Owners of small private pools want the floor clean without hoses, a mains cable in the water or an hour with a hand net. They need a cordless pool cleaning robot that one adult can charge, drop in, lift out by a handle and empty without tools. It works alone on a level floor, comes back from the walls, and must not run the same line for ever. It lives in chlorinated or salted water at 10 to 35 °C and dries in full sun. It is often lifted out still full of water, and must bear that.

The maker moulds plastic household appliances and assembles them by hand. Its largest press closes with 5,000 kN, and it has no equipment for welding plastics.

The robot must take the maker's present charger: 26 V, 1 A, with a keyed plug nose of 12.5 × 6.5 mm for two 2.5 mm pins, 7.5 mm apart.

| Target or limit | Value |
|---|---|
| Yearly volume | 30,000 |
| Factory cost | at most €60 |
| Size | within 450 × 380 × 230 mm |
| Dry mass | at most 6 kg |
| Pool | floor to 80 m², depth to 2.5 m |
| Running time per charge | 1.67 h (100 min) |
| Electrical power | 30 W |
| Life | 300 charges |
| Debris held | 2.5 litres, 2.5 kg wet |
| Grit held back | 0.15 mm and larger |
| Water through the filter | at least 80 l/min |
| Openings that lead to powered moving parts | at most 6 mm wide |
| Voltage on board and on charge | at most 30 V d.c., as inside pools (IEC 60364-7-702) |
| Protection | IP68 at 2.5 m |

**Design reasoning**

**Energy, and the worst lift**

Thirty watts for 100 minutes is 50 Wh. Six 18650 cells in series give 21.6 V × 3 Ah = 65 Wh, or 130 minutes at full power. They charge to 25.2 V, which suits the 26 V charger and stays under 30 V. Cells of 2.6 Ah cost less and charge sooner, but at the 80% usual after 300 charges they would run only 90 minutes; these still give 104.

The hardest load comes when the owner hauls the robot out. About 9.6 litres are still inside, so with 5 kg of robot the handle takes some 140 N.

**One machine to suck and to push**

The obvious layout is a suction pump plus driven wheels. At 20 m/min I reckon the resistance as 1.5 N of water drag, 0.5 N from the brushes and 0.5 N in the wheel bores, 2.5 N in all. On a 55 mm wheel that is only 0.07 N m. The motor would be tiny, but it brings a gearbox and more wet shafts to seal. At €60 I would rather use the water that the pump throws out anyway.

So there are two equal pumps back to back, one outlet facing forward and one aft. One runs at a time, and at a wall they change over. A single pump with a turning nozzle would save a motor, but needs an actuator and another seal.

Each pump is a brushed 24 V motor that turns a 45 mm propeller directly. The pitch is 34 mm. At 3,600 rpm, through 1,510 mm² of annulus, that would be 185 l/min without slip. I count on half, about 91 l/min for 26 W. The outlet window, 44 × 21 mm less seven vanes and the upper corners that the round duct masks, leaves about 660 mm², so 1.5 kg/s leaves at 2.3 m/s and pushes with 3.5 N at rest. At 20 m/min, bringing the drawn-in water up to speed takes 0.5 N of that; 3 N still beats 2.5 N, but not by much. The motor's rated 0.045 N m is 17 W at this speed, so the propeller may ask for no more than that; stall torque is 0.17 N m. Three hundred charges are 500 hours, shared by two motors. That lets me stay with brushes.

The idle outlet must not draw in unfiltered water. A hinged flap hangs over each: the jet lifts it, weight and suction shut it. Seven vanes in the duct and 21 bars round the inlet leave slots of 5.2 mm.

**A small dry box in a flooded body**

Keeping the whole top dry would be simple for wiring. But 122,000 mm² of plan by some 70 mm of height displaces 8.5 litres, and would need 8.5 kg to sink. The mass limit is 6 kg, so the body floods. Only an eight-sided housing, 189 × 100 mm at its underside, holds air with motors, battery and board.

That box alone displaces 1.1 litres, and the motor tunnel on its lid adds more. Four steel plates, 0.63 kg together, lie on low ribs on its floor. Inside the dry volume their full weight counts, and it sits low.

Housing and lid are PBT-GF30, which takes up little water and keeps the sealing faces true. At 2.5 m the pressure is 0.025 MPa. Across the 92 mm floor, 4 mm thick, that bends it to about 10 MPa. Without welding I close the box with ten screws, all outside a 3 mm EPDM ring squeezed by 23%. That also lets a workshop change the battery. Each motor shaft leaves through a spring-loaded lip seal in a cap, which plugs into the lid with an O-ring.

All leads stay in the dry box and none crosses a moving joint. The motors' leads lie in coils, so the lid lifts 90 mm before they must be unplugged. Two fences on the board carrier keep them off the seal. The charging pins sit in the pool, so a rectifier and a bleed resistor keep them dead there.

**Tray, mesh and slots**

Water enters by two slots, 84 × 22 mm, set diagonally, each with a brush beside it. It passes a silicone flap, drops its dirt in the tray and rises through a flat mesh of 0.1 mm openings. A bag would hold as much, but must be turned inside out to clean, and the housing stands where it would hang. Under the mesh the tray has about 65,000 mm² × 47 mm = 3 litres. The mesh is open over a similar area, so the water passes it at only 23 mm/s.

**Running out straight and back on an arc**

Four free acetal wheels stand in a diamond. Free castors would swing round at each reversal and leave the path to chance. Instead the two end forks are set by hand: pulled down 1.2 mm against a spring, turned in 5° clicks up to 20°, and let go. The nose wheel stands 2 mm high, so the jet, acting well above the floor, rocks the robot on its side wheels and only the leading end steers. With the nose straight and the tail one click over, it runs out straight and returns on a radius of 161 / tan 5° = 1.8 m. An accelerometer and the motor current report the walls.

**Handle and latches**

Emptying must need no tools, so the shell carries a sprung tab at nose and tail, one for each hand. Each grips the tray by 1.6 mm. On 21.5 mm of free length and 2 mm of root that is about 1% strain, and it opens at some 34 N. If one latch took the whole tray and its water, 110 N on 18 mm² of hook is 6 MPa.

The handle is a PC-ABS arch, 13 mm deep, screwed into pockets in the shell. PC-ABS yields near 55 MPa, and a jerk that snaps the handle would drop 14 kg, so I allow no more than 22 MPa. With stiff feet 220 mm apart, 140 N bends the middle of the bar to about 11 MPa. The legs fare worse where they enter the feet, 128 mm from the pull: about 7 N m each, or 19 MPa. At a depth of 7.5 mm it would be 32 MPa in the bar and 44 in the legs. There are some 66 mm under the bar for a hand.

**Materials and tools**

At 30,000 a year the large pieces are injection moulded, with latches, screw bosses and wheel wells in the same shot. Shell and tray show the press about 1,220 cm²; at 3 kN/cm² that is 3,700 kN of the 5,000. The shell is ASA for the sun, tray and handle are PC-ABS for toughness, and the exposed screws are 316 stainless. Ballast is blanked from strip; foam pads and mesh are cut on steel-rule dies.

**Order of assembly**

Each cap takes its seal, motor and propeller, then plugs into the lid, and a duct goes over it. The housing is filled from above: socket, button, ballast, battery, carrier, board. Then come seal, motor plugs and lid, and a leak test at 0.5 bar. Flaps hook into the spine, where the ducts later shut their pins in. Spine and handle are screwed to the shell from below, and the drive unit under it with four screws. Wheels, brushes and valves go into the tray, the filter lies on it, and the top clicks down.

**Check against the brief**

- Volume: not shown; moulding cycles and assembly times must be worked out for 30,000 a year.
- Cost: not costed; parts, tools and labour must be priced against the €60 before release. Free wheels, brushed motors, direct drive and moulded-in latches serve it.
- Size: met, 397 × 337 × 211 mm over latches and handle.
- Dry mass: met, about 5 kg.
- Pool: to be tested. At 20 m/min the two slots sweep 168 mm, or 336 m² a charge, four times the floor. Between parallel walls met squarely, though, its half-circles cancel out and it repeats one loop, so the controller must cut some returns short.
- Running time: met on paper, 130 minutes with new cells and 104 at the 80% usual after 300 charges; with only 4 minutes to spare, a pack must first be aged over 300 charges to prove it.
- Power: an estimated 26 W at 21.6 V, but missed on a full pack: 26 W × (25.2 / 21.6)³ = 41 W. The controller must pulse the motor to hold it at 3,600 rpm.
- Life: to be tested.
- Debris: met, about 3 litres.
- Grit: met for all that passes the mesh, with its 0.1 mm openings; missed for roughly 5 l/min of pool water that slips in behind it through gaps round the shell, about 130 mm² in all. These need soft seals or mesh that leave no opening of 0.15 mm or more, which may make the latches stiffer to open; at the spine's vent, a dip must show that the air still gets out, as wet mesh can hold it in.
- Flow: to be tested; I expect 91 l/min at the pump, about 86 of it through a clean mesh. With the pack down to 18 V that falls to 72, a miss, so the motor must be wound to reach 3,600 rpm even then.
- Openings: met, 5.2 mm.
- Voltage: met, 26 V at most.
- IP68: to be tested.
- Sun and pool water: not shown. The PC-ABS handle, spine and tray and the PC flaps need UV-stable grades, and the fork springs must be 316, as salt water pits their 304.
- Charger: met for nose and pins, by a 13 × 7 mm opening and 2.5 mm pins 7.5 mm apart; the socket's key, a rib 2 mm wide and 1.6 mm high, has still to be matched to the maker's plug.

I accept some weak spots, but not the latches. The underside has no drain, so the robot comes out heavy, hangs nose down and pours from the front outlet; the rest leaves when the tray is emptied. Nothing stops a latch from being pulled too far, and I expect it to yield at about 57 N. Once bent it could drop a full tray on someone's feet, so each latch needs a stop that ends its travel before that. Lugs over the tab's edges won't do, as its end is only 1.4 mm thick and would bow out between them. A stop at the middle has still to be worked out, one that leaves room for the fingers and doesn't take the knocks at the pool's walls. The wheel wells keep a little air until the robot is tilted. The thrust margin is thin and needs a pool to prove it, and the handle's legs, with the screws that their feet pry on, need a pull test. The model that follows has neither the latches' stops nor the seals against grit, and it must not be released without them.

design.py (build123d, millimetres) builds the pieces and their assembly, and ends with product, the parts list, where each made piece names the folder of its shop programs. Its other words: bodies: what moves as one, the first standing still; joins: how the copies of a body hold; joints: a tree, each at 0 in the pose drawn; after: joints that move first; holds_by: the pair that keeps a setting, or hand, or load; lifted: off the floor for this move; stops: copies that meet at the end of a range; followers: pushed along until they touch; rolls: how it runs on the floor; springs: their two ends; cables: drawn only; order: each copy with the way it comes from, and how far; show: about six seconds of the product at work; along: threaded on before the wire is fixed; in_place: wound, tied or threaded where it sits; limbs: a latch, tab or flap that bends as part of its piece; yearly: how many are made in a year; spec: the ratings, loads, sizes and flows of such a product; turn: leaves its place by turning; drives: what moves each axis; tools: tool points with their payload. Part 1 of 3:

FILE: design.py
import functools
import math
from itertools import accumulate

from build123d import *


# ---- Shell
WALL = 3.5  # shell, spine and tray
SEAM = 58  # where the shell meets the tray
LEAN = 0.07  # the side wall leans in by this much a millimetre
PLAN = [(0, -198), (30, -198), (60, -197.3), (86, -194.5), (108, -187), (126, -173.5), (140, -156), (150, -136), (157, -114), (161.5, -88), (164.5, -55),
        (167, -15), (168.3, 30), (168, 72), (166.5, 108), (161.5, 140), (149, 164), (131, 181), (110, 191), (86, 195), (58, 196.6), (28, 197), (0, 197)]
CROWN_HALF = 180
# y, height in the middle, fall to the side at CROWN_HALF
CROWN = [(-204, 59.5, 17), (-191, 75.3, 18), (-177, 90.3, 18), (-161, 104.5, 16.5), (-142, 117.5, 15.5), (-120, 127.3, 15.5), (-97, 134.3, 16), (-72, 139.3, 16.3),
         (-44, 143, 16.7), (-12, 146, 17.5), (22, 148.4, 19), (58, 150.4, 21.3), (96, 150.6, 24), (134, 147.5, 27), (170, 141, 30), (204, 132, 33)]
# y; then x and z of the hump's edge, the trough's floor, the crease and the shoulder band's edge
SCOOP = [(-192, (42, 98), (47, 81), (92, 84), (101, 88)), (-176, (43.5, 104), (52, 86.5), (99, 90), (109, 95)), (-160, (45.5, 110), (60, 92), (105.5, 97), (117, 102.5)),
         (-142, (48, 118), (70, 98), (110, 104.5), (125, 110.3)), (-122, (52, 126), (79, 104.5), (111.5, 111), (132, 118.3)),
         (-98, (55, 133), (85, 112), (110, 116.7), (137, 124.9)), (-68, (59, 138.5), (87, 120), (106, 122.3), (140, 130.1)),
         (-32, (63, 142.3), (86, 127), (102, 127.5), (142, 133.7)), (5, (65, 145.3), (84, 132), (99, 131.5), (143.5, 135.8)),
         (42, (66, 147.2), (83, 135), (97, 134), (144, 136.7)), (82, (65, 148), (82, 136), (97, 134.5), (143, 136.3)),
         (124, (61, 146), (80, 134), (97, 132), (141, 132.6)), (166, (56, 140), (76, 128), (95, 125), (138, 124.5))]
TAIL_Y, TAIL_Z, TAIL_FALL, TAIL_DROOP = 130, 140, 0.58, 18  # the slope behind the handle
SHOULDER_R, SCOOP_R = 2.5, 3
LAP_H, LAP_IN, LAP_PLAY = 3, 1.8, 0.25  # half lap between shell and tray
HATCH = [(26.7, -167.3), (43.4, -104), (43.4, 104), (24.7, 177.7)]  # the opening under the spine
# Ribs that keep the filter down, on the +x side: heading from the nose, reach of the wall, offset along it
HOLD_RIBS = [(0, 198, 35), (0, 194.5, 85), (45, 212, -33.5), (90, 158, -110), (90, 166, -35), (90, 168, 35), (90, 166.5, 105), (135, 222, 23.5), (180, 195, -85), (180, 197, -35)]
SIDES = {"nose": (0, 198), "tail": (180, 197), "left": (90, 167.5), "right": (270, 167.5)}  # heading from the nose, and reach of the wall
# Two latches hold the tray, one for each hand. Each grips 1.6 mm, and opens with 34 N at about 1% of strain.
LATCHES = ("nose", "tail")
TAB_W, TAB_END, TAB_R, TAB_NOTCH, SLIT, SLIT_TOP = 50, 41, 5, 54, 1.2, 65.5
TAB_T, LATCH_BEND = (2, 1.4), 5.5  # a tab tapers from its root to its end
HOOKS, HOOK_W, HOOK_RIB = (-16.5, 16.5), 8, 2.8
HOOK_IN, LIP_IN = 2.4, 0.8  # above the seam a tab steps in as far as its hooks, so that they lie outside the mould's core
HOOK_Z, HOOK_RAKE = 44, 10  # hook and lip are raked, so that the tray's weight draws them together
LATCH_PLAY = 0.5  # over each hook, so that it snaps in even when the shell stands on the filter
# The side tabs have no hooks: their flared ends lead the top on to the tray.
GUIDES = ("left", "right")
GUIDE_W, GUIDE_NOTCH, GUIDE_T, GUIDE_IN, GUIDE_KNEE, GUIDE_END, GUIDE_FLARE, GUIDE_PLAY = 30, 35, 2.5, 1.9, 44, 33, 2.3, 0.3

# ---- Spine
SPINE_FOOT, SPINE_LEAN = 85, 0.03
SPINE_PLAN = [(0, -172), (15, -171), (30, -167), (41.5, -159.5), (48, -149), (52.5, -135), (56, -117), (59.5, -95), (62.5, -72), (66, -40), (69, -5), (70.3, 35),
              (69, 78), (65, 116), (58, 146), (48, 168), (35, 179), (18, 183.5), (0, 184)]
SPINE_HALF = 72
# y, and the heights at x = 0, at half of SPINE_HALF and at SPINE_HALF
SPINE_TOP = [(-180, 88.5, 88, 85), (-165, 105, 104, 99), (-149, 120.5, 118, 108), (-132, 135, 131.5, 117), (-113, 148, 144, 125), (-92, 157.7, 153.7, 132.5),
             (-68, 164, 160, 140), (-38, 168.5, 165, 148), (-4, 171.5, 168.5, 154.5), (32, 173, 170, 158), (70, 172, 168.5, 157.5), (110, 166, 162, 151),
             (150, 154, 150, 139), (190, 137, 133, 121)]
SPINE_TAIL_Y, SPINE_TAIL_Z, SPINE_TAIL_FALL, SPINE_TAIL_DROOP = 121, 162, 0.75, 8
SPINE_R, SPINE_GAP = 2.5, 0.05  # its edge lies on the shell
VENT_D, VENT_Y, VENT_Z = 3, 85, 164  # over the rear outlet: it lets the air out of the spine
RECESS_Y, RECESS_Z, RECESS_HALF = 115.5, 117, 35.5  # the corner where an outlet's floor, back wall and side wall meet
RECESS_TAPER, RECESS_DRAFT, BACK_LEAN, RECESS_R = 0.24, 0.06, 26, 3
FLOOR_FALL = {-1: 0.3, 1: 0.02}  # at the nose, and at the tail
SPINE_SCREWS = [(s * x, y, z) for x, y, z in ((51.5, -78, 134), (55, 0, 143), (54, 78, 146.5)) for s in (-1, 1)]

# ---- Flaps
HINGE_Y, HINGE_Z, PIN_D, PIN_L, PIN_PLAY = 96.5, 152.3, 4, 6, 0.15
FLAP_W, FLAP_L, FLAP_T, FLAP_START, FLAP_R, FLAP_RIM, EAR_PLAY = 54, 35.5, 2.5, 4.6, 4, 2, 0.3
SEAT_LEAN, SEAT_HALF, FLAP_LIFT = 32, 29.5, 15
WINDOW_HALF, SILL_Z, LINTEL_Z, LUG_R, LUG_IN, LUG_WEB = 22, 125, 146, 4.2, 14, 1.8
HEEL = 1.2
REAR_FLAP_POSE = 7

# ---- Handle: points of its front and rear edges, from the middle to the foot
HANDLE = [((0, 161.5, 211.2), (0, 183, 210.7)), ((19, 161.3, 211.1), (23, 183, 210.6)), ((35, 158.5, 210.2), (44, 182.3, 209.5)), ((46, 152.5, 205), (61, 174.5, 204.5)),
          ((55, 141.5, 196), (80, 159.5, 193.5)), ((63, 123.5, 184.8), (99, 141.5, 180)), ((70.5, 101.5, 172.5), (114.5, 125.5, 167)),
          ((77, 79, 161), (128, 109, 155)), ((80.5, 58, 151), (139, 93, 146)), ((83, 36, 142), (149, 77, 138))]
HANDLE_DEEP, HANDLE_R = 13, 2  # so deep, the legs stay under 22 MPa when the robot is lifted out full
HANDLE_WALL, HANDLE_RIB = 4.2, 3
FOOT = [(81.4, 41.7), (146.2, 82.5), (133.5, 103), (78.5, 69)]  # plan of a foot
FOOT_R, FOOT_Z, FOOT_PLAY = 6, 126, 0.4
HANDLE_SCREWS = [(s * x, y) for x, y in ((90.5, 60), (128.5, 84)) for s in (-1, 1)]

# ---- Tray
FLOOR_Z = 14
# height, and how far the bowl lies inside the plan at side, nose and tail
BOWL = [(FLOOR_Z, 22, 46, 22), (17.5, 15.5, 36, 14.5), (24, 10, 25, 9), (32, 6, 15, 5.3), (41, 3, 6, 2.6), (50, 0.8, 0.8, 0.8)]
ROOF_Z, ARCH_Z, LEDGE_Z, LEDGE_IN = 61, 50, 57.5, 6  # a wheel well's roof, its mouth, and the step under the shell's edge
DECK_Z = ROOF_Z + WALL  # the filter's seat
SEAT_IN, SEAT_T = 9, 2.2
COLLAR_T, COLLAR_LEAD = 4.4, 3.3  # the wall round the drive housing, and the depth of its lead-in
# Inner wall and half width, at floor and roof; radius of the corners
WELLS = {"nose": (97, 132, 37.5, 31, 11), "tail": (97, 132, 37.5, 31, 11), "left": (110, 113, 36.5, 33, 8), "right": (110, 113, 36.5, 33, 8)}
WELL_ROOF_R = 2.5
SLOT_X, SLOT_W, SLOT_IN, SLOT_OUT = 89, 84, 76.5, 98.5
MOUTH_LOW, MOUTH_TOP, MOUTH_LEAN = 26, 46, 7  # the throat's mouth
VALVE_T, VALVE_TAB, STUD_D, STUD_BARB, STUDS = 1.5, 9, 3, 0.6, (-32, 0, 32)
VALVE_ROOT = (SLOT_IN - WALL + 0.5 + MOUTH_LEAN, MOUTH_TOP)
BRUSH_Y, BRUSH_L, BRUSH_W, BRUSH_H, BRUSH_ROOF = 68, 70, 11, 5.5, 2.5
TUFTS, TUFT_PITCH, TUFT_D, TUFT_IN = 10, 6.4, 4, 4
TUFT_BITE, TUFT_BEND = 2, 9  # the bristles reach so far under the wheels, and the floor bends them back on this radius; a row presses on it with 0.6 N
TUFT_L = FLOOR_Z + TUFT_IN + TUFT_BITE
CLIP_X, CLIP_T, CLIP_W, CLIP_BARB = 33.8, 1.2, 4, 0.7
GASKET_T, GASKET_SQUEEZE, GASKET_X = 2, 0.65, 29  # a foam pad round each clip shuts its window against sand, and loads it with 2 N
POCKET_H = BRUSH_H + GASKET_T - GASKET_SQUEEZE

# ---- Wheels
WHEEL_D, WHEEL_W, HUB_D, HUB_W = 55, 17, 11.5, 23.4
AXLE_Z = WHEEL_D / 2
END_WHEEL_Y, SIDE_WHEEL_X = 161, 136.5
AXLE_D, AXLE_WALL, FORK_IN, FORK_OUT = 6, 0.8, 12, 15
STEM_D, STEM_TOP, STEM_BOSS, CROWN_D, CROWN_Z = 9, 80, 16, 40, (57, 60.5)
PEG_X, PEG_D = 11.5, 4  # it stops an end fork and locks a side fork
# An end fork is set by hand: pulled down against its spring, turned, and let go. The spring and the wheel's load keep its teeth in the notches of the well's roof.
# For use the nose fork stays straight and the tail fork is set one click over: the robot runs out straight, and back on an arc of 1.8 m radius.
SWIVELS = ("nose", "tail")
SWING, CLICK, FORK_PULL = 20, 5, 1.2  # degrees to each side and from notch to notch
TEETH, TOOTH_R, TOOTH_H, TOOTH_W, TOOTH_TIP = 3, (16, 19.5), 0.7, 1.1, 0.25  # at the crown's front and at its back
SPRING_D, SPRING_WIRE, SPRING_COILS, SPRING_FREE, SPRING_L = 12, 0.9, 3, 15, 8  # 10 N as fitted
SPRING_Z = STEM_TOP - SPRING_L
ROCK = 2  # the nose wheel stands so much higher: the jet rocks the robot on its side wheels, and only the end that leads steers
# Stem, lift and heading
FORKS = {"nose": (0, -END_WHEEL_Y, ROCK, 180), "tail": (0, END_WHEEL_Y, 0, 180), "left": (SIDE_WHEEL_X, 0, 0, 0), "right": (-SIDE_WHEEL_X, 0, 0, 180)}

# ---- Filter
FILTER_IN, FILTER_RIM, FILTER_H, FILTER_RIB, FILTER_HOLE, FILTER_GRIP = 8, 8, 4, 4, 2.6, 12
# Half widths of its notches. Tapered fins on the tray lead each one home, and the wide one keeps the filter from going in the wrong way round.
FILTER_NOTCHES, FILTER_PLAY = {"nose": 25, "tail": 18, "left": 18, "right": 18}, 0.7
FILTER_RIBS = [((55, -56), (72, -183)), ((84, -31), (135, -139)), ((84, 31), (145, 147)), ((55, 56), (72, 183))]  # on the +x side, from the inner rim to the outer
MESH_Z, MESH_T, MESH_IN = 1, 0.3, 2  # woven polyester with openings of 100 microns
FILTER_TOP = DECK_Z + FILTER_H

# ---- Drive housing
PANEL_X, PANEL_Y, PANEL_FLAT_X, PANEL_FLAT_Y, PANEL_R = 94.5, 50, 61, 12, 5
CASE_WALL, CASE_DRAFT, CASE_TOP, CASE_PLAY, FLANGE, FLANGE_T = 4, 0.7, 82, 0.6, 14, 4.3
CASE_FLOOR, LID_TOP = FLOOR_Z + CASE_WALL, CASE_TOP + CASE_WALL
SKIRT_AT, SKIRT_T = 9, 2  # it stands on the filter's inner rim, so that the gap round the housing opens only under the mesh
CORD, GROOVE_AT, GROOVE_W, GROOVE_H = 3, 0.8, 3.9, 2.3
LID_SCREWS = [(sx * x, sy * y) for x, y in ((45, 59), (84.5, 37)) for sx in (-1, 1) for sy in (-1, 1)] + [(-103.5, 0), (103.5, 0)]
POSTS = [(sx * 108, sy * 30) for sx in (-1, 1) for sy in (-1, 1)]
POST_Z, POST_D, POST_BOSS = 112, 13.5, 8.5
BUTTON_X, BUTTON_D, KEY_D, BUTTON_FLANGE = 65, 27, 16, 33
BUTTON_SCREWS = [(20 * math.cos(math.radians(a)), 20 * math.sin(math.radians(a))) for a in (0, 120, 240)]
CLAMP_Z, BUTTON_BOARD_Z, SWITCH_H = CASE_FLOOR + 1.6, 27, 7
KEY_T, KEY_GAP, SWITCH_STROKE, PLUNGER_D = 4, 0.5, 0.25, 3.5
BUTTON_PADS = [(8, (k - 1.5) * 3.6) for k in range(4)]  # where its four wires are soldered
SOCKET_X, SOCKET_W, SOCKET_L, SOCKET_STEP, SOCKET_TOP, POT_TOP = -65, 9.4, 15.4, 24, 27.5, 31
SOCKET_WALL, SOCKET_KEY = 1.2, (1.6, 2)  # the rib lets the plug in one way only
SOCKET_RING, SOCKET_CORD, SOCKET_GLAND, SOCKET_FLANGE, SOCKET_SCREWS = 19, 2, 1.5, 26, (-15.5, 15.5)  # it is screwed down on an O-ring
CONTACT_D, CONTACT_PITCH = 2.5, 7.5
CONTACT_KNURL = (-3.3, -0.6)  # under the pin's collar, where it grips the socket
BALLAST_L, BALLAST_W, BALLAST_T, BALLAST_PLATES, BALLAST_Z = 92, 90, 2.5, 4, 20.5
BALLAST_TOP = BALLAST_Z + BALLAST_PLATES * BALLAST_T
LEGS = [(sx * 36, sy * 40) for sx in (-1, 1) for sy in (-1, 1)]
CELLS, CELL_D, PACK_W, PAD_T, PAD_SQUEEZE = 6, 18.5, 67, 4, 1.2  # 18650 cells
PACK_L, PACK_H, PACK_Z = CELLS * CELL_D + 4, CELL_D + 1.5, BALLAST_TOP + PAD_T - PAD_SQUEEZE
CARRIER_Z, CARRIER_T = PACK_Z + PACK_H, 2.5
FENCE_L, FENCE_Y, FENCE_TOP = 36, 34.6, 100  # two fences reach up into the lid, and keep the motors' leads off the seal
BOARD_L, BOARD_W, BOARD_T, BOARD_Z = 100, 60, 1.6, CARRIER_Z + 10
BOARD_SCREWS = [(sx * 45, sy * 25) for sx in (-1, 1) for sy in (-1, 1)]
# JST headers on the board: series, ways, the middle of the row of pins and its heading
HEADERS = {"battery": ("VH", 3, 8, 0, 90), "front": ("VH", 2, 0, -19, 0), "rear": ("VH", 2, 0, 19, 180), "charge": ("XH", 2, -40, 10, 90), "button": ("XH", 4, 39, 0, 90)}
JST = {"VH": (3.96, 3.9, 8.5, 3.2, 16.5), "XH": (2.5, 4.9, 5.8, 7, 9.8)}  # pitch, length beyond the pins, depth, height, height with the plug

# ---- Pumps; their pieces have z along the shaft, from the motor's face
PUMP_Y, PUMP_Z = 57, 126
TUNNEL_R, TUNNEL_Y, COLLAR_R, COLLAR_BORE, GLAND_R, GLAND_L = 26, 42, 25, 21.25, 22.85, 2.8
PUMP_SCREWS = [(32.5 * math.cos(math.radians(a)), 32.5 * math.sin(math.radians(a))) for a in (20, 160, 270)]
MOTOR_D, MOTOR_RING, MOTOR_L, MOTOR_BOSS, MOTOR_BOSS_H, MOTOR_SCREW_X, TERMINAL_X = 35.8, 38, 50, 13, 4.5, 12.5, 13  # size 545
SHAFT_D, SHAFT_FLAT, SHAFT_STEP, SHAFT_END = 4, 1.55, 28.9, 34  # the nut seats on the step, and so cannot crush the propeller
SHAFT_LEAD = 0.25  # each shoulder is coned so deep, at 15 degrees, so that the seal's lips meet no edge
CAP_T, CAP_SKIRT, SEAL_D, SEAL_W, SEAL_Z = 4, 8, 12, 6, 6.1
SCREW_GLAND, SCREW_GLAND_H = 5.4, 0.8  # for an O-ring under each motor screw's flange
PROP_D, PROP_PITCH, PROP_HUB, PROP_Z, BLADE_Z = 45, 34, 10, (17, 29), 23.8
BLADE = [(3.5, 2.9, 2.6), (9, 7, 2.2), (14, 10.5, 1.9), (19, 12, 1.6), (24, 9, 1.4)]  # radius, half chord, thickness
DUCT_Z, DUCT_R, DUCT_WALL, RAMP_Z, MASK_X, MASK_Y = 16, 23.4, 2.2, 30, 23.5, 10.5
# Vanes in the outlet and bars round the inlet leave slots of 5.2 mm, which keep a small child's finger from the blades.
VANES, VANE_PITCH, VANE_T, VANE_Z = 7, 6.2, 1, 30.5
BARS, BAR_R, BAR_T = 21, (22.4, 24.4), 1.5
DUCT_PLAY, TONGUE_T = 0.4, 2.4

# ---- Thread-forming screws: head diameter, head height, pilot hole, clearance hole, boss
TAPPING = {2.9: (5.5, 2.4, 2.3, 3.2, 6.5), 3.5: (6.6, 2.9, 2.8, 3.9, 7.5), 3.9: (7.4, 3.2, 3.1, 4.3, 8.5)}
WASHER_T = 1.2

BASE = (Align.CENTER, Align.CENTER, Align.MIN)
ACROSS = [k / 5 for k in range(-5, 6)]


# ======== Shapes that several pieces are cut from

def slope(degrees):
    return math.tan(math.radians(degrees))


def post(x, y, z0, z1, d, draft=0.6):
    """A round boss or core pin that is d across at z0 and widens toward z1 by its draft."""
    plane = Plane((x, y, z0), x_dir=(1, 0, 0), z_dir=(0, 0, z1 - z0))
    if not draft:
        return Solid.make_cylinder(d / 2, abs(z1 - z0), plane)
    return Solid.make_cone(d / 2, d / 2 + abs(z1 - z0) * slope(draft), abs(z1 - z0), plane)


def cored(x, y, mouth, end, d):
    """A cored hole that is d across half way down."""
    return post(x, y, end, mouth, d - abs(mouth - end) * slope(0.55), 0.55)


def rib(a, b, z0, z1, t, draft=0.6):
    """A straight rib from a to b that is t thick at z0 and thickens toward z1."""
    run, grow = Vector(*b) - Vector(*a), abs(z1 - z0) * slope(draft)
    plane = Plane((*a, z0), x_dir=run, z_dir=(0, 0, z1 - z0))
    return Solid.make_wedge(run.length, abs(z1 - z0), t, -grow, -grow, run.length + grow, t + grow).moved(plane.location * Location((0, t / 2, 0), (90, 0, 0)))


def rounded(points, radius, grow=0.0):
    """The face of a convex outline that runs anticlockwise, grown all round, with round corners."""
    points, moved = [Vector(*p) for p in points], []
    for before, point, after in zip(points[-1:] + points, points, points[1:] + points[:1]):
        a, b = (Vector(w.Y, -w.X).normalized() for w in (point - before, after - point))
        moved.append(point + (a + b) * (grow / (1 + a.dot(b))))
    face = Face(Wire.make_polygon(moved))
    return face.fillet_2d(max(radius + grow, 0.5), face.vertices())


def drafted(points, radius, grow, z0, z1, draft):
    """Such an outline from z0 to z1, widening on the way by its draft."""
    wide, narrow = (z1, z0) if draft > 0 else (z0, z1)
    more = abs(z1 - z0) * slope(draft)
    face = rounded(points, max(radius, 0.5 - grow - min(more, 0)), grow + max(more, 0)).moved(Location((0, 0, wide)))
    return Solid.extrude_taper(face if narrow > wide else -face, (0, 0, narrow - wide), abs(draft))


def oblong(length, width, x=0.0, y=0.0):
    return [(x + sx * length / 2, y + sy * width / 2) for sx, sy in ((-1, -1), (1, -1), (1, 1), (-1, 1))]


def sweep_x(profile, x0, x1):
    """A profile of (distance toward the nose, height), drawn from x0 to x1."""
    return Solid.extrude(Face(Wire.make_polygon([(x0, -r, z) for r, z in profile])), (x1 - x0, 0, 0))


def turned(shape, heading):
    return shape.rotate(Axis.Z, heading)


def both_sides(shape):
    return [shape, shape.mirror(Plane.YZ)]


def ring(half, z, side=0.0, nose=None, tail=None):
    """A closed outline at height z through the points of its +x half, drawn in by so much at the sides, the nose and the tail."""
    points = [Vector(x, y, z) for x, y in half] + [Vector(-x, y, z) for x, y in half[-2:0:-1]]
    first = len(half) - 5
    points, moved = points[first:] + points[:first], []
    for before, point, after in zip(points[-1:] + points, points, points[1:] + points[:1]):
        way = (point - before).normalized() + (after - point).normalized()
        out = Vector(way.Y, -way.X).normalized()
        end = nose if out.Y < 0 else tail
        moved.append(point - out * (side * out.X ** 2 + (side if end is None else end) * out.Y ** 2))
    run = [0, *accumulate((b - a).length for a, b in zip(points, points[1:] + points[:1]))]
    step, curve = 4, Edge.make_spline(moved, periodic=True, parameters=run).geom_adaptor()  # so many points to a patch of the wall
    return Wire([Edge.make_spline((moved * 2)[k:k + step + 1], [Vector(curve.DN(run[j], 1)) for j in (k, k + step)], parameters=run[k:k + step + 1], scale=False)
                 for k in range(0, len(moved), step)])


def band(z0, in0, z1, in1, half=PLAN):
    """The plan between two heights, drawn in by so much at each."""
    return Solid.make_loft([ring(half, z0, in0), ring(half, z1, in1)], ruled=True)


def opened(body, z):
    """A body's faces without its level face at height z, and the outline of that one."""
    level = next(f for f in body.faces().filter_by(GeomType.PLANE) if all(abs(v.Z - z) < 1e-3 for v in f.vertices()))
    return [f for f in body.faces() if not f.is_same(level)], level.outer_wire()


def knit(faces, *rims):
    """The solid that these faces enclose; each rim is the outer and the inner outline of a level face that joins them."""
    return Solid(Shell([*faces, *(Face(outer, [inner]) for outer, inner in rims)]))


def through(points):
    return Edge.make_spline(points, parameters=list(range(len(points))))


def guided(points):
    return Edge.make_bspline(points, [0] * 3 + list(range(len(points) - 2)) + [len(points) - 3] * 3, 3)


def skin(grid, sink, level, curve=through):
    """The solid between a level and the surface through rows of points, lowered by a wall of thickness sink."""
    if len(grid) > 2:
        ys = [row[0].Y for row in grid]
        columns = [Edge.make_spline(list(column), parameters=ys).geom_adaptor() for column in zip(*grid)]
        grid = [[Vector(column.Value(ys[0] + (ys[-1] - ys[0]) * k / 24)) for column in columns] for k in range(25)]
    sections = []
    for i, row in enumerate(grid):
        points = []
        for j, point in enumerate(row):
            across = row[min(j + 1, len(row) - 1)] - row[max(j - 1, 0)]
            along = grid[min(i + 1, len(grid) - 1)][j] - grid[max(i - 1, 0)][j]
            points.append(point - Vector(0, 0, sink / max(abs(across.cross(along).normalized().Z), 0.5)))
        corners = [points[-1], Vector(points[-1].X, points[-1].Y, level), Vector(points[0].X, points[0].Y, level), points[0]]
        sections.append(Wire([curve(points), *(Edge.make_line(a, b) for a, b in zip(corners, corners[1:]))]))
    return Solid.make_loft(sections)


def tail_slope(y0, z0, fall, droop, half, sink):
    """All that lies above a slope which falls toward the tail and droops to both sides."""
    return skin([[Vector(half * u, y, z0 - fall * (y - y0) - droop * u * u) for u in ACROSS] for y in (y0 - 60, y0 + 85)], sink, 260)


def scoop(sink):
    grid = []
    for y, hump, trough, crease, edge in SCOOP:
        hump, trough, crease, edge = (Vector(x, y, z) for x, z in (hump, trough, crease, edge))
        facet = (edge - crease).normalized()
        grid.append([hump + (hump - trough).normalized() * 14, hump, trough, Vector(crease.X - 9, y, trough.Z), crease - facet * 1.5, crease + facet * 1.5,
                     crease + facet * 5, edge, edge + facet * 14, edge + facet * 45])
    return skin(grid, sink, 220, guided)


@functools.cache
def crown(sink):
    return skin([[Vector(CROWN_HALF * u, y, z - fall * u * u) for u in ACROSS] for y, z, fall in CROWN], sink, 0)


def top_edges(body, low):
    """The edges along the top of a body's side wall."""
    sides = [f for f in body.faces() if f.geom_type != GeomType.PLANE and any(v.Z < low + 1 for v in f.vertices())]
    return [e for side in sides for e in side.edges() if all(v.Z > low + 1 for v in e.vertices())]


@functools.cache
def shell_body(sink, low):
    """The shell's outer body above the height low, or the room that lies sink inside it."""
    high = 175
    with BuildPart() as body:
        add(band(low, sink + LEAN * (low - SEAM), high, sink + LEAN * (high - SEAM)))
        add(crown(sink), mode=Mode.INTERSECT)
        add(tail_slope(TAIL_Y, TAIL_Z, TAIL_FALL, TAIL_DROOP, CROWN_HALF + 5, sink), mode=Mode.SUBTRACT)
        if not sink:
            fillet(top_edges(body, low), SHOULDER_R)
        add(both_sides(scoop(sink)), mode=Mode.SUBTRACT)
        if not sink:
            fillet(body.edges(Select.LAST).sort_by(SortBy.LENGTH)[-2:], SCOOP_R)
    return body.part


@functools.cache
def spine_body(sink=0.0):
    """The spine's outer body without its outlets, or the room that lies sink inside it."""
    grid = []
    for y, top, half, edge in SPINE_TOP:
        quartic = (top - edge - 4 * (top - half)) * 4 / 3
        grid.append([Vector(SPINE_HALF * u, y, top - (top - edge - quartic) * u * u - quartic * u ** 4) for u in ACROSS])
    low, high = SPINE_FOOT, 190
    with BuildPart() as body:
        add(band(low, sink, high, sink + SPINE_LEAN * (high - low), SPINE_PLAN))
        add(skin(grid, sink, 40), mode=Mode.INTERSECT)
        add(tail_slope(SPINE_TAIL_Y, SPINE_TAIL_Z, SPINE_TAIL_FALL, SPINE_TAIL_DROOP, SPINE_HALF + 5, sink), mode=Mode.SUBTRACT)
        if not sink:
            fillet(top_edges(body, low), SPINE_R)
    return body.part


@functools.cache
def hump():
    """All that lies under the spine's edge."""
    with BuildPart() as body:
        add(crown(-SPINE_GAP))
        add(tail_slope(TAIL_Y, TAIL_Z, TAIL_FALL, TAIL_DROOP, CROWN_HALF + 5, -SPINE_GAP), mode=Mode.SUBTRACT)
    return body.part


def hatch(grow=0.0):
    return drafted(HATCH + [(-x, y) for x, y in HATCH[::-1]], 6, grow, 80, 180, 0.6)


def outlet_plane(end):
    """The upright plane through a flap's hinge: its x points out of the robot, its y up."""
    return Plane((0, end * HINGE_Y, HINGE_Z), x_dir=(0, end, 0), z_dir=(end, 0, 0))


def lug_planes(inner):
    """Where to draw what reaches from so far off the middle to the side of a window, for all four lugs."""
    return [outlet_plane(end).offset(at) for end in (-1, 1) for at in (inner, -WINDOW_HALF)]


def seat_u(v, behind=0.0):
    """How far the flap's seat lies out from the hinge at a height v above it."""
    return -(PIN_D / 2 + 0.05 + behind) / math.cos(math.radians(SEAT_LEAN)) - v * slope(SEAT_LEAN)


def on_seat(out, down, lean=SEAT_LEAN):
    """The point that lies so far from the hinge, square to the seat and down along it."""
    c, s = math.cos(math.radians(lean)), math.sin(math.radians(lean))
    return out * c + down * s, out * s - down * c


@functools.cache
def recess(end, grow=0.0):
    """The hollow in front of an outlet, or the body that is a wall of thickness grow larger."""
    fall, lean, top, far, knee = FLOOR_FALL[end], slope(BACK_LEAN), 190, 200, HINGE_Z + 8
    floor = lambda y: RECESS_Z - fall * (y - RECESS_Y) + RECESS_R * math.hypot(1, fall)
    back = lambda z: RECESS_Y - (z - RECESS_Z) * lean + RECESS_R * math.hypot(1, lean)
    corner = RECESS_Z + (floor(back(RECESS_Z)) - RECESS_Z) / (1 - fall * lean)
    profile = [(back(corner), corner), (far, floor(far)), (far, top), (back(knee) - 1.5, top), (back(knee), knee)]
    low, high = SILL_Z - HINGE_Z - 8, 7
    with BuildPart() as seat:  # of the flap
        with BuildSketch(outlet_plane(end)):
            Polygon((seat_u(low, grow), low), (seat_u(low) + 1, low), (8, 36), (seat_u(high, grow) - 1.5, 36), (seat_u(high, grow), high), align=None)
        extrude(amount=60, both=True)
        for side in (-1, 1):
            split(bisect_by=Plane((side * (SEAT_HALF + grow), 0, HINGE_Z), z_dir=(side, 0, -slope(1))), keep=Keep.BOTTOM)
    with BuildPart() as hollow:
        with BuildSketch(Plane.YZ):
            Polygon(*[(end * y, z) for y, z in profile[::end]], align=None)
        extrude(amount=60, both=True)
        for side in (-1, 1):
            at = (side * (RECESS_HALF - RECESS_R * math.hypot(1, RECESS_TAPER)), end * RECESS_Y, RECESS_Z)
            split(bisect_by=Plane(at, z_dir=(side, end * RECESS_TAPER, -RECESS_DRAFT)), keep=Keep.BOTTOM)
        offset(amount=RECESS_R + grow)
        add(seat.part)
    return hollow.part


def handle_arch():
    """The handle's arch: a channel that is open below, with a rib along its middle."""
    rows = [(Vector(f), Vector(r)) for f, r in HANDLE]
    rows = [(Vector(-f.X, f.Y, f.Z), Vector(-r.X, r.Y, r.Z)) for f, r in rows[:0:-1]] + rows
    sections, lean = [], slope(2) * HANDLE_DEEP
    for k, (front, rear) in enumerate(rows):
        run = Vector(rear.X - front.X, rear.Y - front.Y)
        ahead, behind = rows[min(k + 1, len(rows) - 1)], rows[max(k - 1, 0)]
        sink = HANDLE_WALL / abs((ahead[0] + ahead[1] - behind[0] - behind[1]).cross(rear - front).normalized().Z)
        rise, width = (rear.Z - front.Z) / run.length, run.length
        corners = [(width + lean, HANDLE_DEEP), (width, 0), (0, 0), (-lean, HANDLE_DEEP)]
        for a, b in ((HANDLE_WALL, (width - HANDLE_RIB) / 2), ((width + HANDLE_RIB) / 2, width - HANDLE_WALL)):
            corners += [(a - lean, HANDLE_DEEP), (a, sink), (b, sink), (b + lean, HANDLE_DEEP)]
        face = Face(Wire.make_polygon([(u, rise * u - down) for u, down in corners]))
        face = face.fillet_2d(HANDLE_R, [v for v in face.vertices() if v.Y > rise * v.X - 0.1])
        sections.append(Plane(front, x_dir=run, z_dir=run.cross(Vector(0, 0, 1))) * face.outer_wire())
    return Solid.make_loft(sections)


def leg_plane():
    """The face of the handle's +x leg, over its foot."""
    a, b, c = Vector(HANDLE[-2][0]), Vector(HANDLE[-2][1]), (Vector(HANDLE[-3][0]) + Vector(HANDLE[-3][1])) / 2
    return Plane(a, z_dir=(b - a).cross(c - a))


def handle_plan():
    """All that lies behind the feet's outer ends."""
    right = [(50, 100), (FOOT[3][0] - 3, FOOT[3][1] + 2), *FOOT[:2], (FOOT[2][0] + 3, FOOT[2][1]), (135, 200)]
    face = Face(Wire.make_polygon(right + [(-x, y) for x, y in right[::-1]]))
    face = face.fillet_2d(FOOT_R + 1, [v for v in face.vertices() if any(math.dist((abs(v.X), v.Y), corner) < 0.1 for corner in FOOT[:2])])
    face = face.moved(Location((0, 0, FOOT_Z)))
    return Solid.extrude_taper(face if face.normal_at().Z > 0 else -face, (0, 0, 90), 1)


def bowl(sink=0.0):
    """The tray's outer body below its upright band, or the room that lies sink inside it."""
    rings = []
    for k, (z, *insets) in enumerate(BOWL[:-1]):
        above, below = BOWL[k + 1], BOWL[max(k - 1, 0)]
        flare = [(p - q) / (above[0] - below[0]) for p, q in zip(below[1:], above[1:])]
        lift = sink if k == 0 else sink * flare[0] / math.hypot(1, flare[0])
        rings.append(ring(PLAN, z + lift, *(d + sink * math.hypot(1, f) - lift * f for d, f in zip(insets, flare))))
    return Solid.make_loft(rings + [ring(PLAN, BOWL[-1][0], BOWL[-1][1] + sink)])


def upright(z0, in0, z1, in1):
    """The side faces of the plan between two heights, and their lower and upper outlines."""
    body = band(z0, in0, z1, in1)
    return [f for f in body.faces() if f.geom_type != GeomType.PLANE], opened(body, z0)[1], opened(body, z1)[1]


def tab_r(name, z):
    """How far out a latch's inner face lies at height z."""
    root, tip = TAB_T
    return SIDES[name][1] + LEAN * (SEAM - z) - tip - (root - tip) * (z - TAB_END) / (SLIT_TOP - TAB_END)


def catch_z(name, r):
    """How high a hook's raked face lies, so far out."""
    return HOOK_Z - (r - SIDES[name][1] + HOOK_IN) * slope(HOOK_RAKE)


def guide_face(name, depth):
    """Points down a side tab, so deep under its outer face."""
    r = SIDES[name][1] - GUIDE_IN - depth
    return [(r, SEAM), (r + 0.2, GUIDE_KNEE), (r + GUIDE_FLARE, GUIDE_END)]


@functools.cache
def well(name, grow=0.0):
    """A wheel well, or the body that is a wall of thickness grow larger."""
    heading, reach = SIDES[name]
    low_r, top_r, low_half, top_half, corner = WELLS[name]
    rise, low, top = ROOF_Z - FLOOR_Z, FLOOR_Z - 2, ROOF_Z + grow
    lean, taper = (top_r - low_r) / rise, (low_half - top_half) / rise
    back = lambda z: low_r + lean * (z - FLOOR_Z) - grow * math.hypot(1, lean)
    with BuildPart() as hollow:
        add(sweep_x([(back(low), low), (reach + 10, low), (reach + 10, top), (back(top), top)], -50, 50))
        for side in (-1, 1):
            split(bisect_by=Plane((side * (low_half + grow), 0, FLOOR_Z), z_dir=(side, 0, taper)), keep=Keep.BOTTOM)
        fillet([e for e in hollow.edges() if abs(e.center().X) > 5 and e.center().Y > -top_r and low + 1 < e.center().Z < top - 1], corner + grow)
        fillet([e for e in hollow.faces().sort_by(Axis.Z)[-1].edges() if e.center().Y > -reach - 9], WELL_ROOF_R + grow * 0.8)
        step, ledge = reach - LEDGE_IN - WALL + grow, LEDGE_Z - WALL + grow  # the roof steps down under the shell's edge
        mouth = [(reach + 20, ledge)] if grow else [(reach - 4.6, ledge), (reach - 4.4, ARCH_Z), (reach + 20, ARCH_Z)]
        add(sweep_x([(step - 0.2, top + 1), (step, ledge), *mouth, (reach + 20, top + 1)], -60, 60), mode=Mode.SUBTRACT)
    return turned(hollow.part, heading)


def throat(outside):
    """The hood over the rear suction slot, or the passage in it."""
    grow = WALL * outside
    low, top, bend = FLOOR_Z + (1 if outside else -1), MOUTH_TOP - WALL + grow, 8 + grow
    seat = SLOT_IN - WALL + 0.5
    with BuildPart() as hood:
        with BuildSketch(Plane.YZ) as profile:
            mouth = [(seat + MOUTH_LEAN, top), (seat, MOUTH_LOW), (seat - 0.3, low)] if outside else [(seat - 2, top), (seat - 2, MOUTH_LOW), (SLOT_IN + 0.3, MOUTH_LOW), (SLOT_IN, low)]
            Polygon((SLOT_OUT + grow, low), (SLOT_OUT + grow - 1.5, top), *mouth, align=None)
            fillet(profile.vertices().group_by(Axis.Y)[-1].sort_by(Axis.X)[-1], bend)
        extrude(amount=200)
        add(drafted(oblong(SLOT_W, 120, SLOT_X, SLOT_IN), 2, grow, low, top + 1, -1), mode=Mode.INTERSECT)
    return hood.part


PANEL = [(PANEL_X, -PANEL_FLAT_Y), (PANEL_X, PANEL_FLAT_Y), (PANEL_FLAT_X, PANEL_Y), (-PANEL_FLAT_X, PANEL_Y),
         (-PANEL_X, PANEL_FLAT_Y), (-PANEL_X, -PANEL_FLAT_Y), (-PANEL_FLAT_X, -PANEL_Y), (PANEL_FLAT_X, -PANEL_Y)]


def octagon(grow, z0, z1, draft):
    return drafted(PANEL, PANEL_R, grow, z0, z1, draft)


def tab_outline(name, width, end):
    """A tab's outline, drawn through the shell's wall."""
    heading, reach = SIDES[name]
    half = width / 2
    face = Face(Wire.make_polygon([(-half + 1, 0, end), (half - 1, 0, end), (half, 0, SEAM), (0, 0, SEAM + 2), (-half, 0, SEAM)]))
    face = face.fillet_2d(TAB_R, face.vertices().sort_by(Axis.Z)[:2])
    return turned(Solid.extrude(face.moved(Location((0, 8 - reach, 0))), (0, -18, 0)), heading)


def hook_ribs(name):
    """A latch's hooks: each is a pair of ribs."""
    heading, reach = SIDES[name]
    tip, root = reach - HOOK_IN, tab_r(name, TAB_END) + 0.3
    profile = [(root, catch_z(name, root)), (tip, HOOK_Z), (tip, HOOK_Z - 0.5), (root, TAB_END + 0.3)]
    places = [at + side * (HOOK_W - HOOK_RIB) / 2 for at in HOOKS for side in (-1, 1)]
    return [turned(sweep_x(profile, x - HOOK_RIB / 2, x + HOOK_RIB / 2), heading) for x in places]


def guide(name):
    """A side tab, with a small lug under the shell's edge."""
    heading, reach = SIDES[name]
    inner, half = reach - GUIDE_IN - GUIDE_T, GUIDE_NOTCH / 2 - GUIDE_PLAY
    with BuildPart() as tab:
        add(turned(sweep_x(guide_face(name, 0) + guide_face(name, GUIDE_T)[::-1], -half, half), heading))
        add(tab_outline(name, GUIDE_W, GUIDE_END + 0.1), mode=Mode.INTERSECT)
        add(turned(sweep_x([(inner, SEAM), (reach - 0.9, SEAM), (reach - 3.5, SEAM + 28), (inner - 0.3, SEAM + 28)], -half, half), heading))  # its root shuts the tray's notch
        with BuildSketch(Plane.XZ.rotated((0, 0, heading)).offset(reach - GUIDE_IN - 0.5)):
            Polygon((-5, SEAM), (-2, SEAM - 5), (2, SEAM - 5), (5, SEAM), align=None)
        extrude(amount=1.4)
    return tab.part


# ======== The top

def make_shell():
    _, _, pilot, clear, _ = TAPPING[3.9]
    low, lap_top = 30, SEAM + LAP_H
    with BuildPart() as room:
        add(shell_body(WALL, lap_top))
        add([*[post(x, y, z - WALL, 170, 12.5, 2) for x, y, z in SPINE_SCREWS], *[post(x, y, POST_Z, 150, POST_BOSS) - post(x, y, POST_Z, 150, pilot + 0.1, -0.55) for x, y in POSTS],
             *both_sides(drafted(FOOT, FOOT_R, WALL, FOOT_Z - WALL, 160, 1)),
             *[turned(rib((s * at, 14 - reach), (s * at, -reach - 8), FILTER_TOP, 150, 1.3, 0.55), s * heading) for heading, reach, at in HOLD_RIBS for s in (-1, 1)]], mode=Mode.SUBTRACT)
    outside, _ = opened(shell_body(0, SEAM), SEAM)
    skirt, hem, _ = upright(low, LEAN * (low - SEAM), SEAM, 0)
    inside, mouth = opened(room.part, lap_top)
    lap, lap_hem, lap_step = upright(low, LAP_IN + LEAN * (low - SEAM), lap_top, LAP_IN + LEAN * LAP_H)
    with BuildPart() as below:
        with Locations((0, 0, SEAM)):
            Box(400, 460, 50, align=(Align.CENTER, Align.CENTER, Align.MAX))
        add([tab_outline(name, TAB_W, TAB_END) for name in LATCHES], mode=Mode.SUBTRACT)
    roots, slits = [], []
    for name in LATCHES:  # a tab fills the lap, and is slit free and thinned so that it springs
        heading, reach = SIDES[name]
        half, back = (TAB_W + SLIT) / 2, lambda z: (tab_r(name, z), z)
        roots.append(turned(sweep_x([(reach - 3, SEAM), (reach - 1, SEAM), (reach - 1, lap_top + 1), (reach - 3, lap_top + 1)], -half, half), heading))
        relief = [back(TAB_END - 1), back(SEAM), (reach - HOOK_IN, SEAM), back(SLIT_TOP - 0.4), (reach - 7, SLIT_TOP + 2.3), (reach - 7, TAB_END - 1)]
        slits.append(turned(sweep_x(relief, -half, half), heading))
        slits += [turned(rib((x, 6 - reach), (x, -6 - reach), SLIT_TOP, SEAM, SLIT - 2 * (SLIT_TOP - SEAM) * slope(0.6)), heading) for x in (half, -half)]
    with BuildPart() as shell:
        add(knit(outside + skirt + inside + lap, (hem, lap_hem), (lap_step, mouth)))
        add(roots)
        add([below.part, *slits], mode=Mode.SUBTRACT)
        add([*[hook for name in LATCHES for hook in hook_ribs(name)], *map(guide, GUIDES)])
        add([hatch(), *both_sides(drafted(FOOT, FOOT_R, FOOT_PLAY, FOOT_Z, 160, 1)),
             *[post(x, y, z, 170, TAPPING[3.5][4] + 0.3, 0) for x, y, z in SPINE_SCREWS]], mode=Mode.SUBTRACT)
        add([*[post(x, y, z - WALL, z, TAPPING[3.5][3], 0) for x, y, z in SPINE_SCREWS], *[post(x, y, FOOT_Z - WALL, FOOT_Z, clear, 0) for x, y in HANDLE_SCREWS]], mode=Mode.SUBTRACT)
    return shell.part


def vent(length):
    return Solid.make_cone(VENT_D / 2, VENT_D / 2 + length * slope(0.6), length, Plane((0, VENT_Y, VENT_Z), z_dir=(0, 1, 0)))

def make_spine():
    _, _, pilot, _, boss = TAPPING[3.5]
    seat, sill = PIN_D / 2 + PIN_PLAY, SILL_Z - HINGE_Z
    lip_u = lambda v: seat / math.cos(math.radians(SEAT_LEAN)) - v * slope(SEAT_LEAN)
    window = lambda top: [(-12, top), (-12, sill), (lip_u(sill), sill), (lip_u(top), top)]
    with BuildPart() as room:
        add(spine_body(WALL))
        add([*[recess(end, WALL) for end in (-1, 1)], *[post(x, y, z, 180, boss - 0.3) - post(x, y, z, 180, pilot + 0.1, -0.55) for x, y, z in SPINE_SCREWS]], mode=Mode.SUBTRACT)
    with BuildPart() as body:
        add(spine_body())
        add([recess(end) for end in (-1, 1)], mode=Mode.SUBTRACT)
    (outside, hem), (inside, mouth) = opened(body.part, SPINE_FOOT), opened(room.part, SPINE_FOOT)
    with BuildPart() as under:  # the wall ends on the shell all round; only the outlets' troughs and the bosses reach lower
        add(hump())
        add([*[hatch(-0.3) & recess(end, WALL) for end in (-1, 1)], *[post(x, y, z - 1, 180, boss + 0.3, 0) for x, y, z in SPINE_SCREWS]], mode=Mode.SUBTRACT)
    with BuildPart() as spine:
        add(knit(outside + inside, (hem, mouth)))
        add([under.part, vent(10)], mode=Mode.SUBTRACT)
        with BuildSketch(*lug_planes(LUG_IN)):  # the lugs for the flaps' pins
            Circle(LUG_R)
            Polygon((0, LUG_R), (-7.6, LUG_R + 0.2), (-7.6, 2.2), (-3, -1), (0, -1), align=None)
        extrude(amount=WINDOW_HALF - LUG_IN)
        with BuildSketch(outlet_plane(-1), outlet_plane(1)):  # the windows
            Polygon(*window(LINTEL_Z - HINGE_Z), align=None)
        extrude(amount=WINDOW_HALF, both=True, mode=Mode.SUBTRACT)
        with BuildSketch(*lug_planes(LUG_IN)):  # they reach up under each lug
            Polygon(*window(0.1 - seat), align=None)
        extrude(amount=WINDOW_HALF - LUG_IN, mode=Mode.SUBTRACT)
        with BuildSketch(*lug_planes(LUG_IN + LUG_WEB)):  # the pins' seats are open below, and a web closes their inner ends
            Circle(seat)
            Polygon((-seat, 0), (-seat, -seat), (lip_u(-seat), -seat), on_seat(seat, 0), align=None)
        extrude(amount=WINDOW_HALF - LUG_IN - LUG_WEB, mode=Mode.SUBTRACT)
    return spine.part


def make_flap():
    """About its hinge, reaching out along +y."""
    r, ear = PIN_D / 2, WINDOW_HALF + EAR_PLAY
    heel = on_seat(-r, 0, SEAT_LEAN - FLAP_LIFT)
    with BuildPart() as flap:
        with BuildSketch(Plane.XY.offset(-r)) as plate:
            with Locations((0, FLAP_START)):
                Rectangle(FLAP_W, FLAP_L - FLAP_START, align=(Align.CENTER, Align.MIN))
            fillet(plate.vertices().group_by(Axis.Y)[-1], FLAP_R)
        extrude(amount=PIN_D)
        fillet([e for e in flap.faces().sort_by(Axis.Z)[-1].edges() if e.center().Y > FLAP_START + 1], 0.7)
        with BuildSketch(Plane.YZ.offset(ear), Plane.YZ.offset(-FLAP_W / 2)):  # the ears; their heels stop the flap when it is fully open
            Circle(r)
            Polygon((0, -r), (FLAP_START, -r), (FLAP_START, r), (r, r), (-1, r + HEEL), (heel[0] - (r + HEEL - heel[1]) * slope(SEAT_LEAN - FLAP_LIFT), r + HEEL), heel, align=None)
        extrude(amount=FLAP_W / 2 - ear)
        with Locations(*[(s * (ear - PIN_L / 2), 0, 0) for s in (-1, 1)]):
            Cylinder(r, PIN_L, rotation=(0, 90, 0))
        with BuildSketch(Plane.XY.offset(-r)):  # a rim stays, which lies on the seat
            with Locations((0, FLAP_L - FLAP_RIM)):
                RectangleRounded(FLAP_W - 2 * FLAP_RIM, FLAP_L - FLAP_START - 2 * FLAP_RIM, FLAP_R - FLAP_RIM, align=(Align.CENTER, Align.MAX))
        extrude(amount=PIN_D - FLAP_T, mode=Mode.SUBTRACT)
    return flap.part


def make_handle():
    _, _, pilot, _, boss = TAPPING[3.9]
    with BuildPart() as lip:  # it closes the end of the leg
        a, b, c, d = (Vector(corner) for corner in FOOT)
        add(drafted([a + (a - d) * 0.2, b + (b - c) * 0.2, b + (c - b) * 0.3, a + (d - a) * 0.3], 2, -2.5, FOOT_Z + 0.5, 165, 0.6))
        split(bisect_by=leg_plane().offset(1.2 - HANDLE_DEEP))
    with BuildPart() as foot:  # it stands in the shell's pocket
        add([drafted(FOOT, FOOT_R, -2.2, FOOT_Z, 165, 0.6), lip.part])
        add(drafted(FOOT, FOOT_R, -4.4, FOOT_Z - 1, 166, -0.6), mode=Mode.SUBTRACT)
        add([post(x, y, FOOT_Z, 165, boss) for x, y in HANDLE_SCREWS if x > 0])
        split(bisect_by=leg_plane().offset(-1.3), keep=Keep.BOTTOM)
    with BuildPart() as handle:
        add(handle_arch())
        ribs = []
        for front, rear in HANDLE[2:7:2]:
            front, rear = Vector(front), Vector(rear)
            way = (rear - front).normalized()
            across = way.cross(Vector(0, 0, 1)).normalized()
            corners = [p - Vector(0, 0, down) - across for p, down in ((front + way * 1.5, 2), (rear - way * 1.5, 2), (rear - way * 1.5, HANDLE_DEEP - 0.7), (front + way * 1.5, HANDLE_DEEP - 0.7))]
            ribs += both_sides(Solid.extrude(Face(Wire.make_polygon(corners)), across * 2))
        add(ribs + both_sides(foot.part))
        add(handle_plan(), mode=Mode.INTERSECT)
        add([cored(x, y, FOOT_Z, FOOT_Z + 10.6, pilot) for x, y in HANDLE_SCREWS], mode=Mode.SUBTRACT)
    return handle.part


# ======== The tray and what it carries

def steering_groove(name, grow, z0, z1):
    """The arc for an end fork's peg, or the round hole that locks a side fork's."""
    x, y, lift, heading = FORKS[name]
    width = PEG_D + 0.3 + 2 * grow
    with BuildPart() as groove:
        with BuildSketch(Plane((x, y, z0 + lift)).rotated((0, 0, heading))):
            if name in SWIVELS:
                SlotArc(Edge.make_circle(PEG_X, start_angle=0.75 - SWING, end_angle=SWING - 0.75), width)
            else:
                with Locations((PEG_X, 0)):
                    Circle(width / 2)
        extrude(amount=z1 - z0)
    return groove.part


def teeth(count, play=0.0):
    """So many radial teeth at the front and at the back of a fork's crown; with play, their notches."""
    below, flank = 0.2, (TOOTH_W - TOOTH_TIP) / 2 / TOOTH_H
    half = [(TOOTH_W / 2 + below * flank + play / 10, ROOF_Z - below), (TOOTH_TIP / 2, ROOF_Z + TOOTH_H + play / 6)]
    tooth = sweep_x(half + [(-u, z) for u, z in half[::-1]], TOOTH_R[0] - play, TOOTH_R[1] + play)
    return [turned(tooth, side + CLICK * (k - (count - 1) / 2)) for side in (90, 270) for k in range(count)]


def stem_boss(name):
    """The boss round a fork's stem, with the fins that lead the filter's notch home. The fork's washer stops on its top."""
    x, y, lift, _ = FORKS[name]
    top, half = STEM_TOP + lift - (FORK_PULL if name in SWIVELS else 0.3), FILTER_NOTCHES[name] - FILTER_PLAY - 0.15
    taper = math.degrees(math.atan2(half - STEM_BOSS / 2, top - 0.5 - FILTER_TOP))
    fins = rib((-half, 0), (half, 0), top, DECK_Z - 1, 2) & post(0, 0, top - 0.5, DECK_Z - 2, STEM_BOSS - 0.4, taper)
    return [post(x, y, top, DECK_Z - 1, STEM_BOSS), turned(fins, SIDES[name][0]).moved(Location((x, y, 0)))]


def brush_pocket(grow):
    low = FLOOR_Z + (1 if grow else -1)
    return drafted(oblong(BRUSH_L, BRUSH_W, SLOT_X, BRUSH_Y), 0.5, 0.35 + grow, low, FLOOR_Z + POCKET_H + grow, -1)


def tab_notch(name):
    """The tray's notch for a tab. Behind a latch the wall stays, as a ramp for the hooks."""
    heading, reach = SIDES[name]
    if name in LATCHES:
        half, back = TAB_NOTCH / 2, [(reach - LIP_IN, TAB_END), (reach - LIP_IN, HOOK_Z + 0.3), (reach - HOOK_IN - 0.3, SEAM), (reach - 3.3, SEAM + LAP_H), (reach - 3.3, DECK_Z)]
    else:
        half, back = GUIDE_NOTCH / 2, [(reach - GUIDE_IN - GUIDE_T - GUIDE_PLAY - (z - SEAM) * slope(0.6), z) for z in (ARCH_Z - 2, DECK_Z)]
    return turned(sweep_x(back + [(reach + 12, z) for _, z in (back[-1], back[0])], -half, half), heading)


def catch_lip(name):
    heading, reach = SIDES[name]
    profile = [(reach + 1, ARCH_Z + 3), (reach - 3, ARCH_Z + 3), (reach - 4.4, ARCH_Z)] + [(r, catch_z(name, r) + LATCH_PLAY) for r in (reach - HOOK_IN - 0.7, reach + 1)]
    return turned(sweep_x(profile, 2 - TAB_W / 2, TAB_W / 2 - 2), heading)


def make_tray():
    pair = lambda shape: [shape, turned(shape, 180)]
    (knee, inset), tongue, lap_in = BOWL[-1][:2], SEAM + LAP_H - 0.3, LAP_IN + LAP_PLAY
    seat_out, seat_in = upright(FLOOR_Z, SEAT_IN - 0.5, DECK_Z, SEAT_IN), upright(FLOOR_Z, SEAT_IN + SEAT_T + 0.5, DECK_Z, SEAT_IN + SEAT_T)
    rim_out, _, edge = upright(knee, inset, SEAM, 0.4)
    lap, lap_foot, lap_top = upright(SEAM, lap_in, tongue, lap_in + LEAN * LAP_H)
    rim_in, _, mouth = upright(knee, inset + WALL, tongue, WALL + 0.4)
    over, _, over_top = upright(tongue, WALL + 0.4, DECK_Z + 20, 0)
    with BuildPart() as room:
        add(knit([*opened(bowl(WALL), knee)[0], *rim_in, *over, Face(over_top)]))
        add([well(name, WALL) for name in WELLS], mode=Mode.SUBTRACT)
        add(knit(seat_out[0] + seat_in[0], (seat_out[1], seat_in[1]), (seat_out[2], seat_in[2])), mode=Mode.SUBTRACT)  # the filter's seat
    inside = [f for f in room.faces() if all(v.Z < DECK_Z + 1 for v in f.vertices())]
    with BuildPart() as tray:
        add(knit(opened(bowl(), knee)[0] + rim_out + lap + inside, (edge, lap_foot), (lap_top, mouth)))
        add([octagon(CASE_PLAY + COLLAR_T, FLOOR_Z + 1, DECK_Z, -CASE_DRAFT), *pair(throat(True)), *pair(brush_pocket(BRUSH_ROOF))])
        add(post(*FORKS["nose"][:2], DECK_Z + ROCK, DECK_Z - 1, CROWN_D + 6.5, 20))  # a dome over the nose fork
        add([part for name in FORKS for part in stem_boss(name)])
        add([steering_groove(name, 2, DECK_Z - 2, DECK_Z + 2) for name in FORKS])
        add([well(name) for name in WELLS], mode=Mode.SUBTRACT)
        add([catch_lip(name) for name in LATCHES])
        add([tab_notch(name) for name in SIDES], mode=Mode.SUBTRACT)
        add([octagon(CASE_PLAY, FLOOR_Z - 1, DECK_Z + 1, CASE_DRAFT), *pair(throat(False)), *pair(brush_pocket(0))], mode=Mode.SUBTRACT)
        add([octagon(CASE_PLAY + 0.4, DECK_Z - COLLAR_LEAD, DECK_Z + 1, 30), post(*FORKS["nose"][:2], ROOF_Z + ROCK, ROOF_Z - 1, CROWN_D + 1.5, 20)], mode=Mode.SUBTRACT)
        add([hole for x, y, lift, _ in FORKS.values() for hole in (post(x, y, ROOF_Z + lift, SPRING_Z + lift, STEM_D + 0.3, -0.55),
                                                                  post(x, y, SPRING_Z + lift, STEM_TOP + lift, SPRING_D + 0.6))], mode=Mode.SUBTRACT)
        add([notch.moved(Location((x, y, lift))) for name, (x, y, lift, _) in FORKS.items()
             for notch in teeth(TEETH + (2 * SWING // CLICK if name in SWIVELS else 0), 0.3)], mode=Mode.SUBTRACT)
        add([hole for at in STUDS for hole in pair(post(SLOT_X + at, VALVE_ROOT[0] + VALVE_TAB / 2, MOUTH_TOP - WALL - 1, MOUTH_TOP + 1, STUD_D, 0))], mode=Mode.SUBTRACT)
        add([steering_groove(name, 0, ROOF_Z, DECK_Z) for name in FORKS], mode=Mode.SUBTRACT)
        with Locations(*[(end * SLOT_X + s * (CLIP_X - 0.95), end * BRUSH_Y, FLOOR_Z + POCKET_H - 1) for end in (-1, 1) for s in (-1, 1)]):
            Box(2.2, CLIP_W + 0.6, BRUSH_ROOF + 2, align=BASE, mode=Mode.SUBTRACT)
    return tray.part


def make_inlet_valve():
    """About the top edge of the throat's mouth."""
    lean = math.degrees(math.atan2(MOUTH_LEAN, MOUTH_TOP - MOUTH_LOW))
    leaf = math.hypot(MOUTH_LEAN, MOUTH_TOP - MOUTH_LOW) + 1.2
    back = lambda out, down: (-on_seat(out, down, lean)[0], on_seat(out, down, lean)[1])
    with BuildPart() as valve:
        with BuildSketch(Plane.YZ):
            Polygon((0, 0), (VALVE_TAB - 1, 0), (VALVE_TAB - 1, VALVE_T), (0, VALVE_T), back(1, 0), back(1, 3), back(VALVE_T, 4), back(VALVE_T, leaf), back(0, leaf), align=None)
        extrude(amount=SLOT_W / 2 + 2, both=True)
        for at in STUDS:  # barbed studs, pulled through the hood's roof
            add([post(at, VALVE_TAB / 2, 0, -WALL, STUD_D, 0), post(at, VALVE_TAB / 2, -WALL - 2.5, -WALL, STUD_D - 1, math.degrees(math.atan2(STUD_BARB + 0.5, 2.5)))])
    return valve.part


TUFT_X = [(k - (TUFTS - 1) / 2) * TUFT_PITCH for k in range(TUFTS)]


def make_brush_strip():
    catch = POCKET_H + BRUSH_ROOF + 0.05
    clip = [(-CLIP_T - 0.1, CLIP_T), (-0.1, CLIP_T), (0, catch), (CLIP_BARB, catch), (CLIP_BARB - 0.05, catch + 0.4), (-0.4, catch + 2), (0.1 - CLIP_T, catch + 2)]
    with BuildPart() as end:  # a clip
        with BuildSketch(Plane.XZ):
            Polygon(*[(CLIP_X + x, z) for x, z in clip], align=None)
        extrude(amount=CLIP_W, both=True)
        add(drafted(oblong(20, CLIP_W, CLIP_X), 1, 0, 0, catch + 3, -0.6), mode=Mode.INTERSECT)
    with BuildPart() as strip:
        add(drafted(oblong(BRUSH_L, BRUSH_W), 0.6, 0, 0, BRUSH_H, -1))
        add([cored(x, 0, 0, TUFT_IN, TUFT_D - 0.08) for x in TUFT_X], mode=Mode.SUBTRACT)
        add(both_sides(drafted(oblong(6, CLIP_W + 2.2, CLIP_X + 0.7), 0.5, 0, CLIP_T, BRUSH_H + 1, 1)), mode=Mode.SUBTRACT)
        with Locations(*[(side * (CLIP_X + 0.9), 0, 0) for side in (-1, 1)]):
            Box(2, CLIP_W, BRUSH_H, align=BASE, mode=Mode.SUBTRACT)
        add(both_sides(end.part))
        add([rib((0.3 - GASKET_X, y), (GASKET_X - 0.3, y), POCKET_H - 0.1, BRUSH_H - 0.5, 1.2) for y in (-3.8, 3.8)])  # they stop it on the pocket's roof
    return strip.part


def make_brush_gasket():
    """Its inner edge lies on x = 0."""
    with BuildPart() as gasket:
        with BuildSketch():
            RectangleRounded(BRUSH_L / 2 - GASKET_X, BRUSH_W, 1, align=(Align.MIN, Align.CENTER))
            with Locations((CLIP_X - CLIP_T - GASKET_X, 0)):
                Rectangle(6, CLIP_W, align=(Align.MIN, Align.CENTER), mode=Mode.SUBTRACT)
        extrude(amount=GASKET_T)
    return gasket.part


def make_tuft():
    """It hangs from z = 0, and its tip trails along the floor toward +y."""
    drop, turn = TUFT_L - TUFT_BITE, math.degrees((6 * TUFT_BITE / TUFT_BEND) ** (1 / 3))  # the bend that takes up the bite
    straight = TUFT_L - TUFT_BEND * math.radians(turn)
    with BuildPart() as tuft:
        with BuildLine(Plane.YZ):
            Line((0, 0), (0, -straight))
            JernArc((0, -straight), (0, -1), TUFT_BEND, turn)
        with BuildSketch():
            Circle(TUFT_D / 2)
        sweep()
        split(bisect_by=Plane.XY.offset(-drop))
    return tuft.part
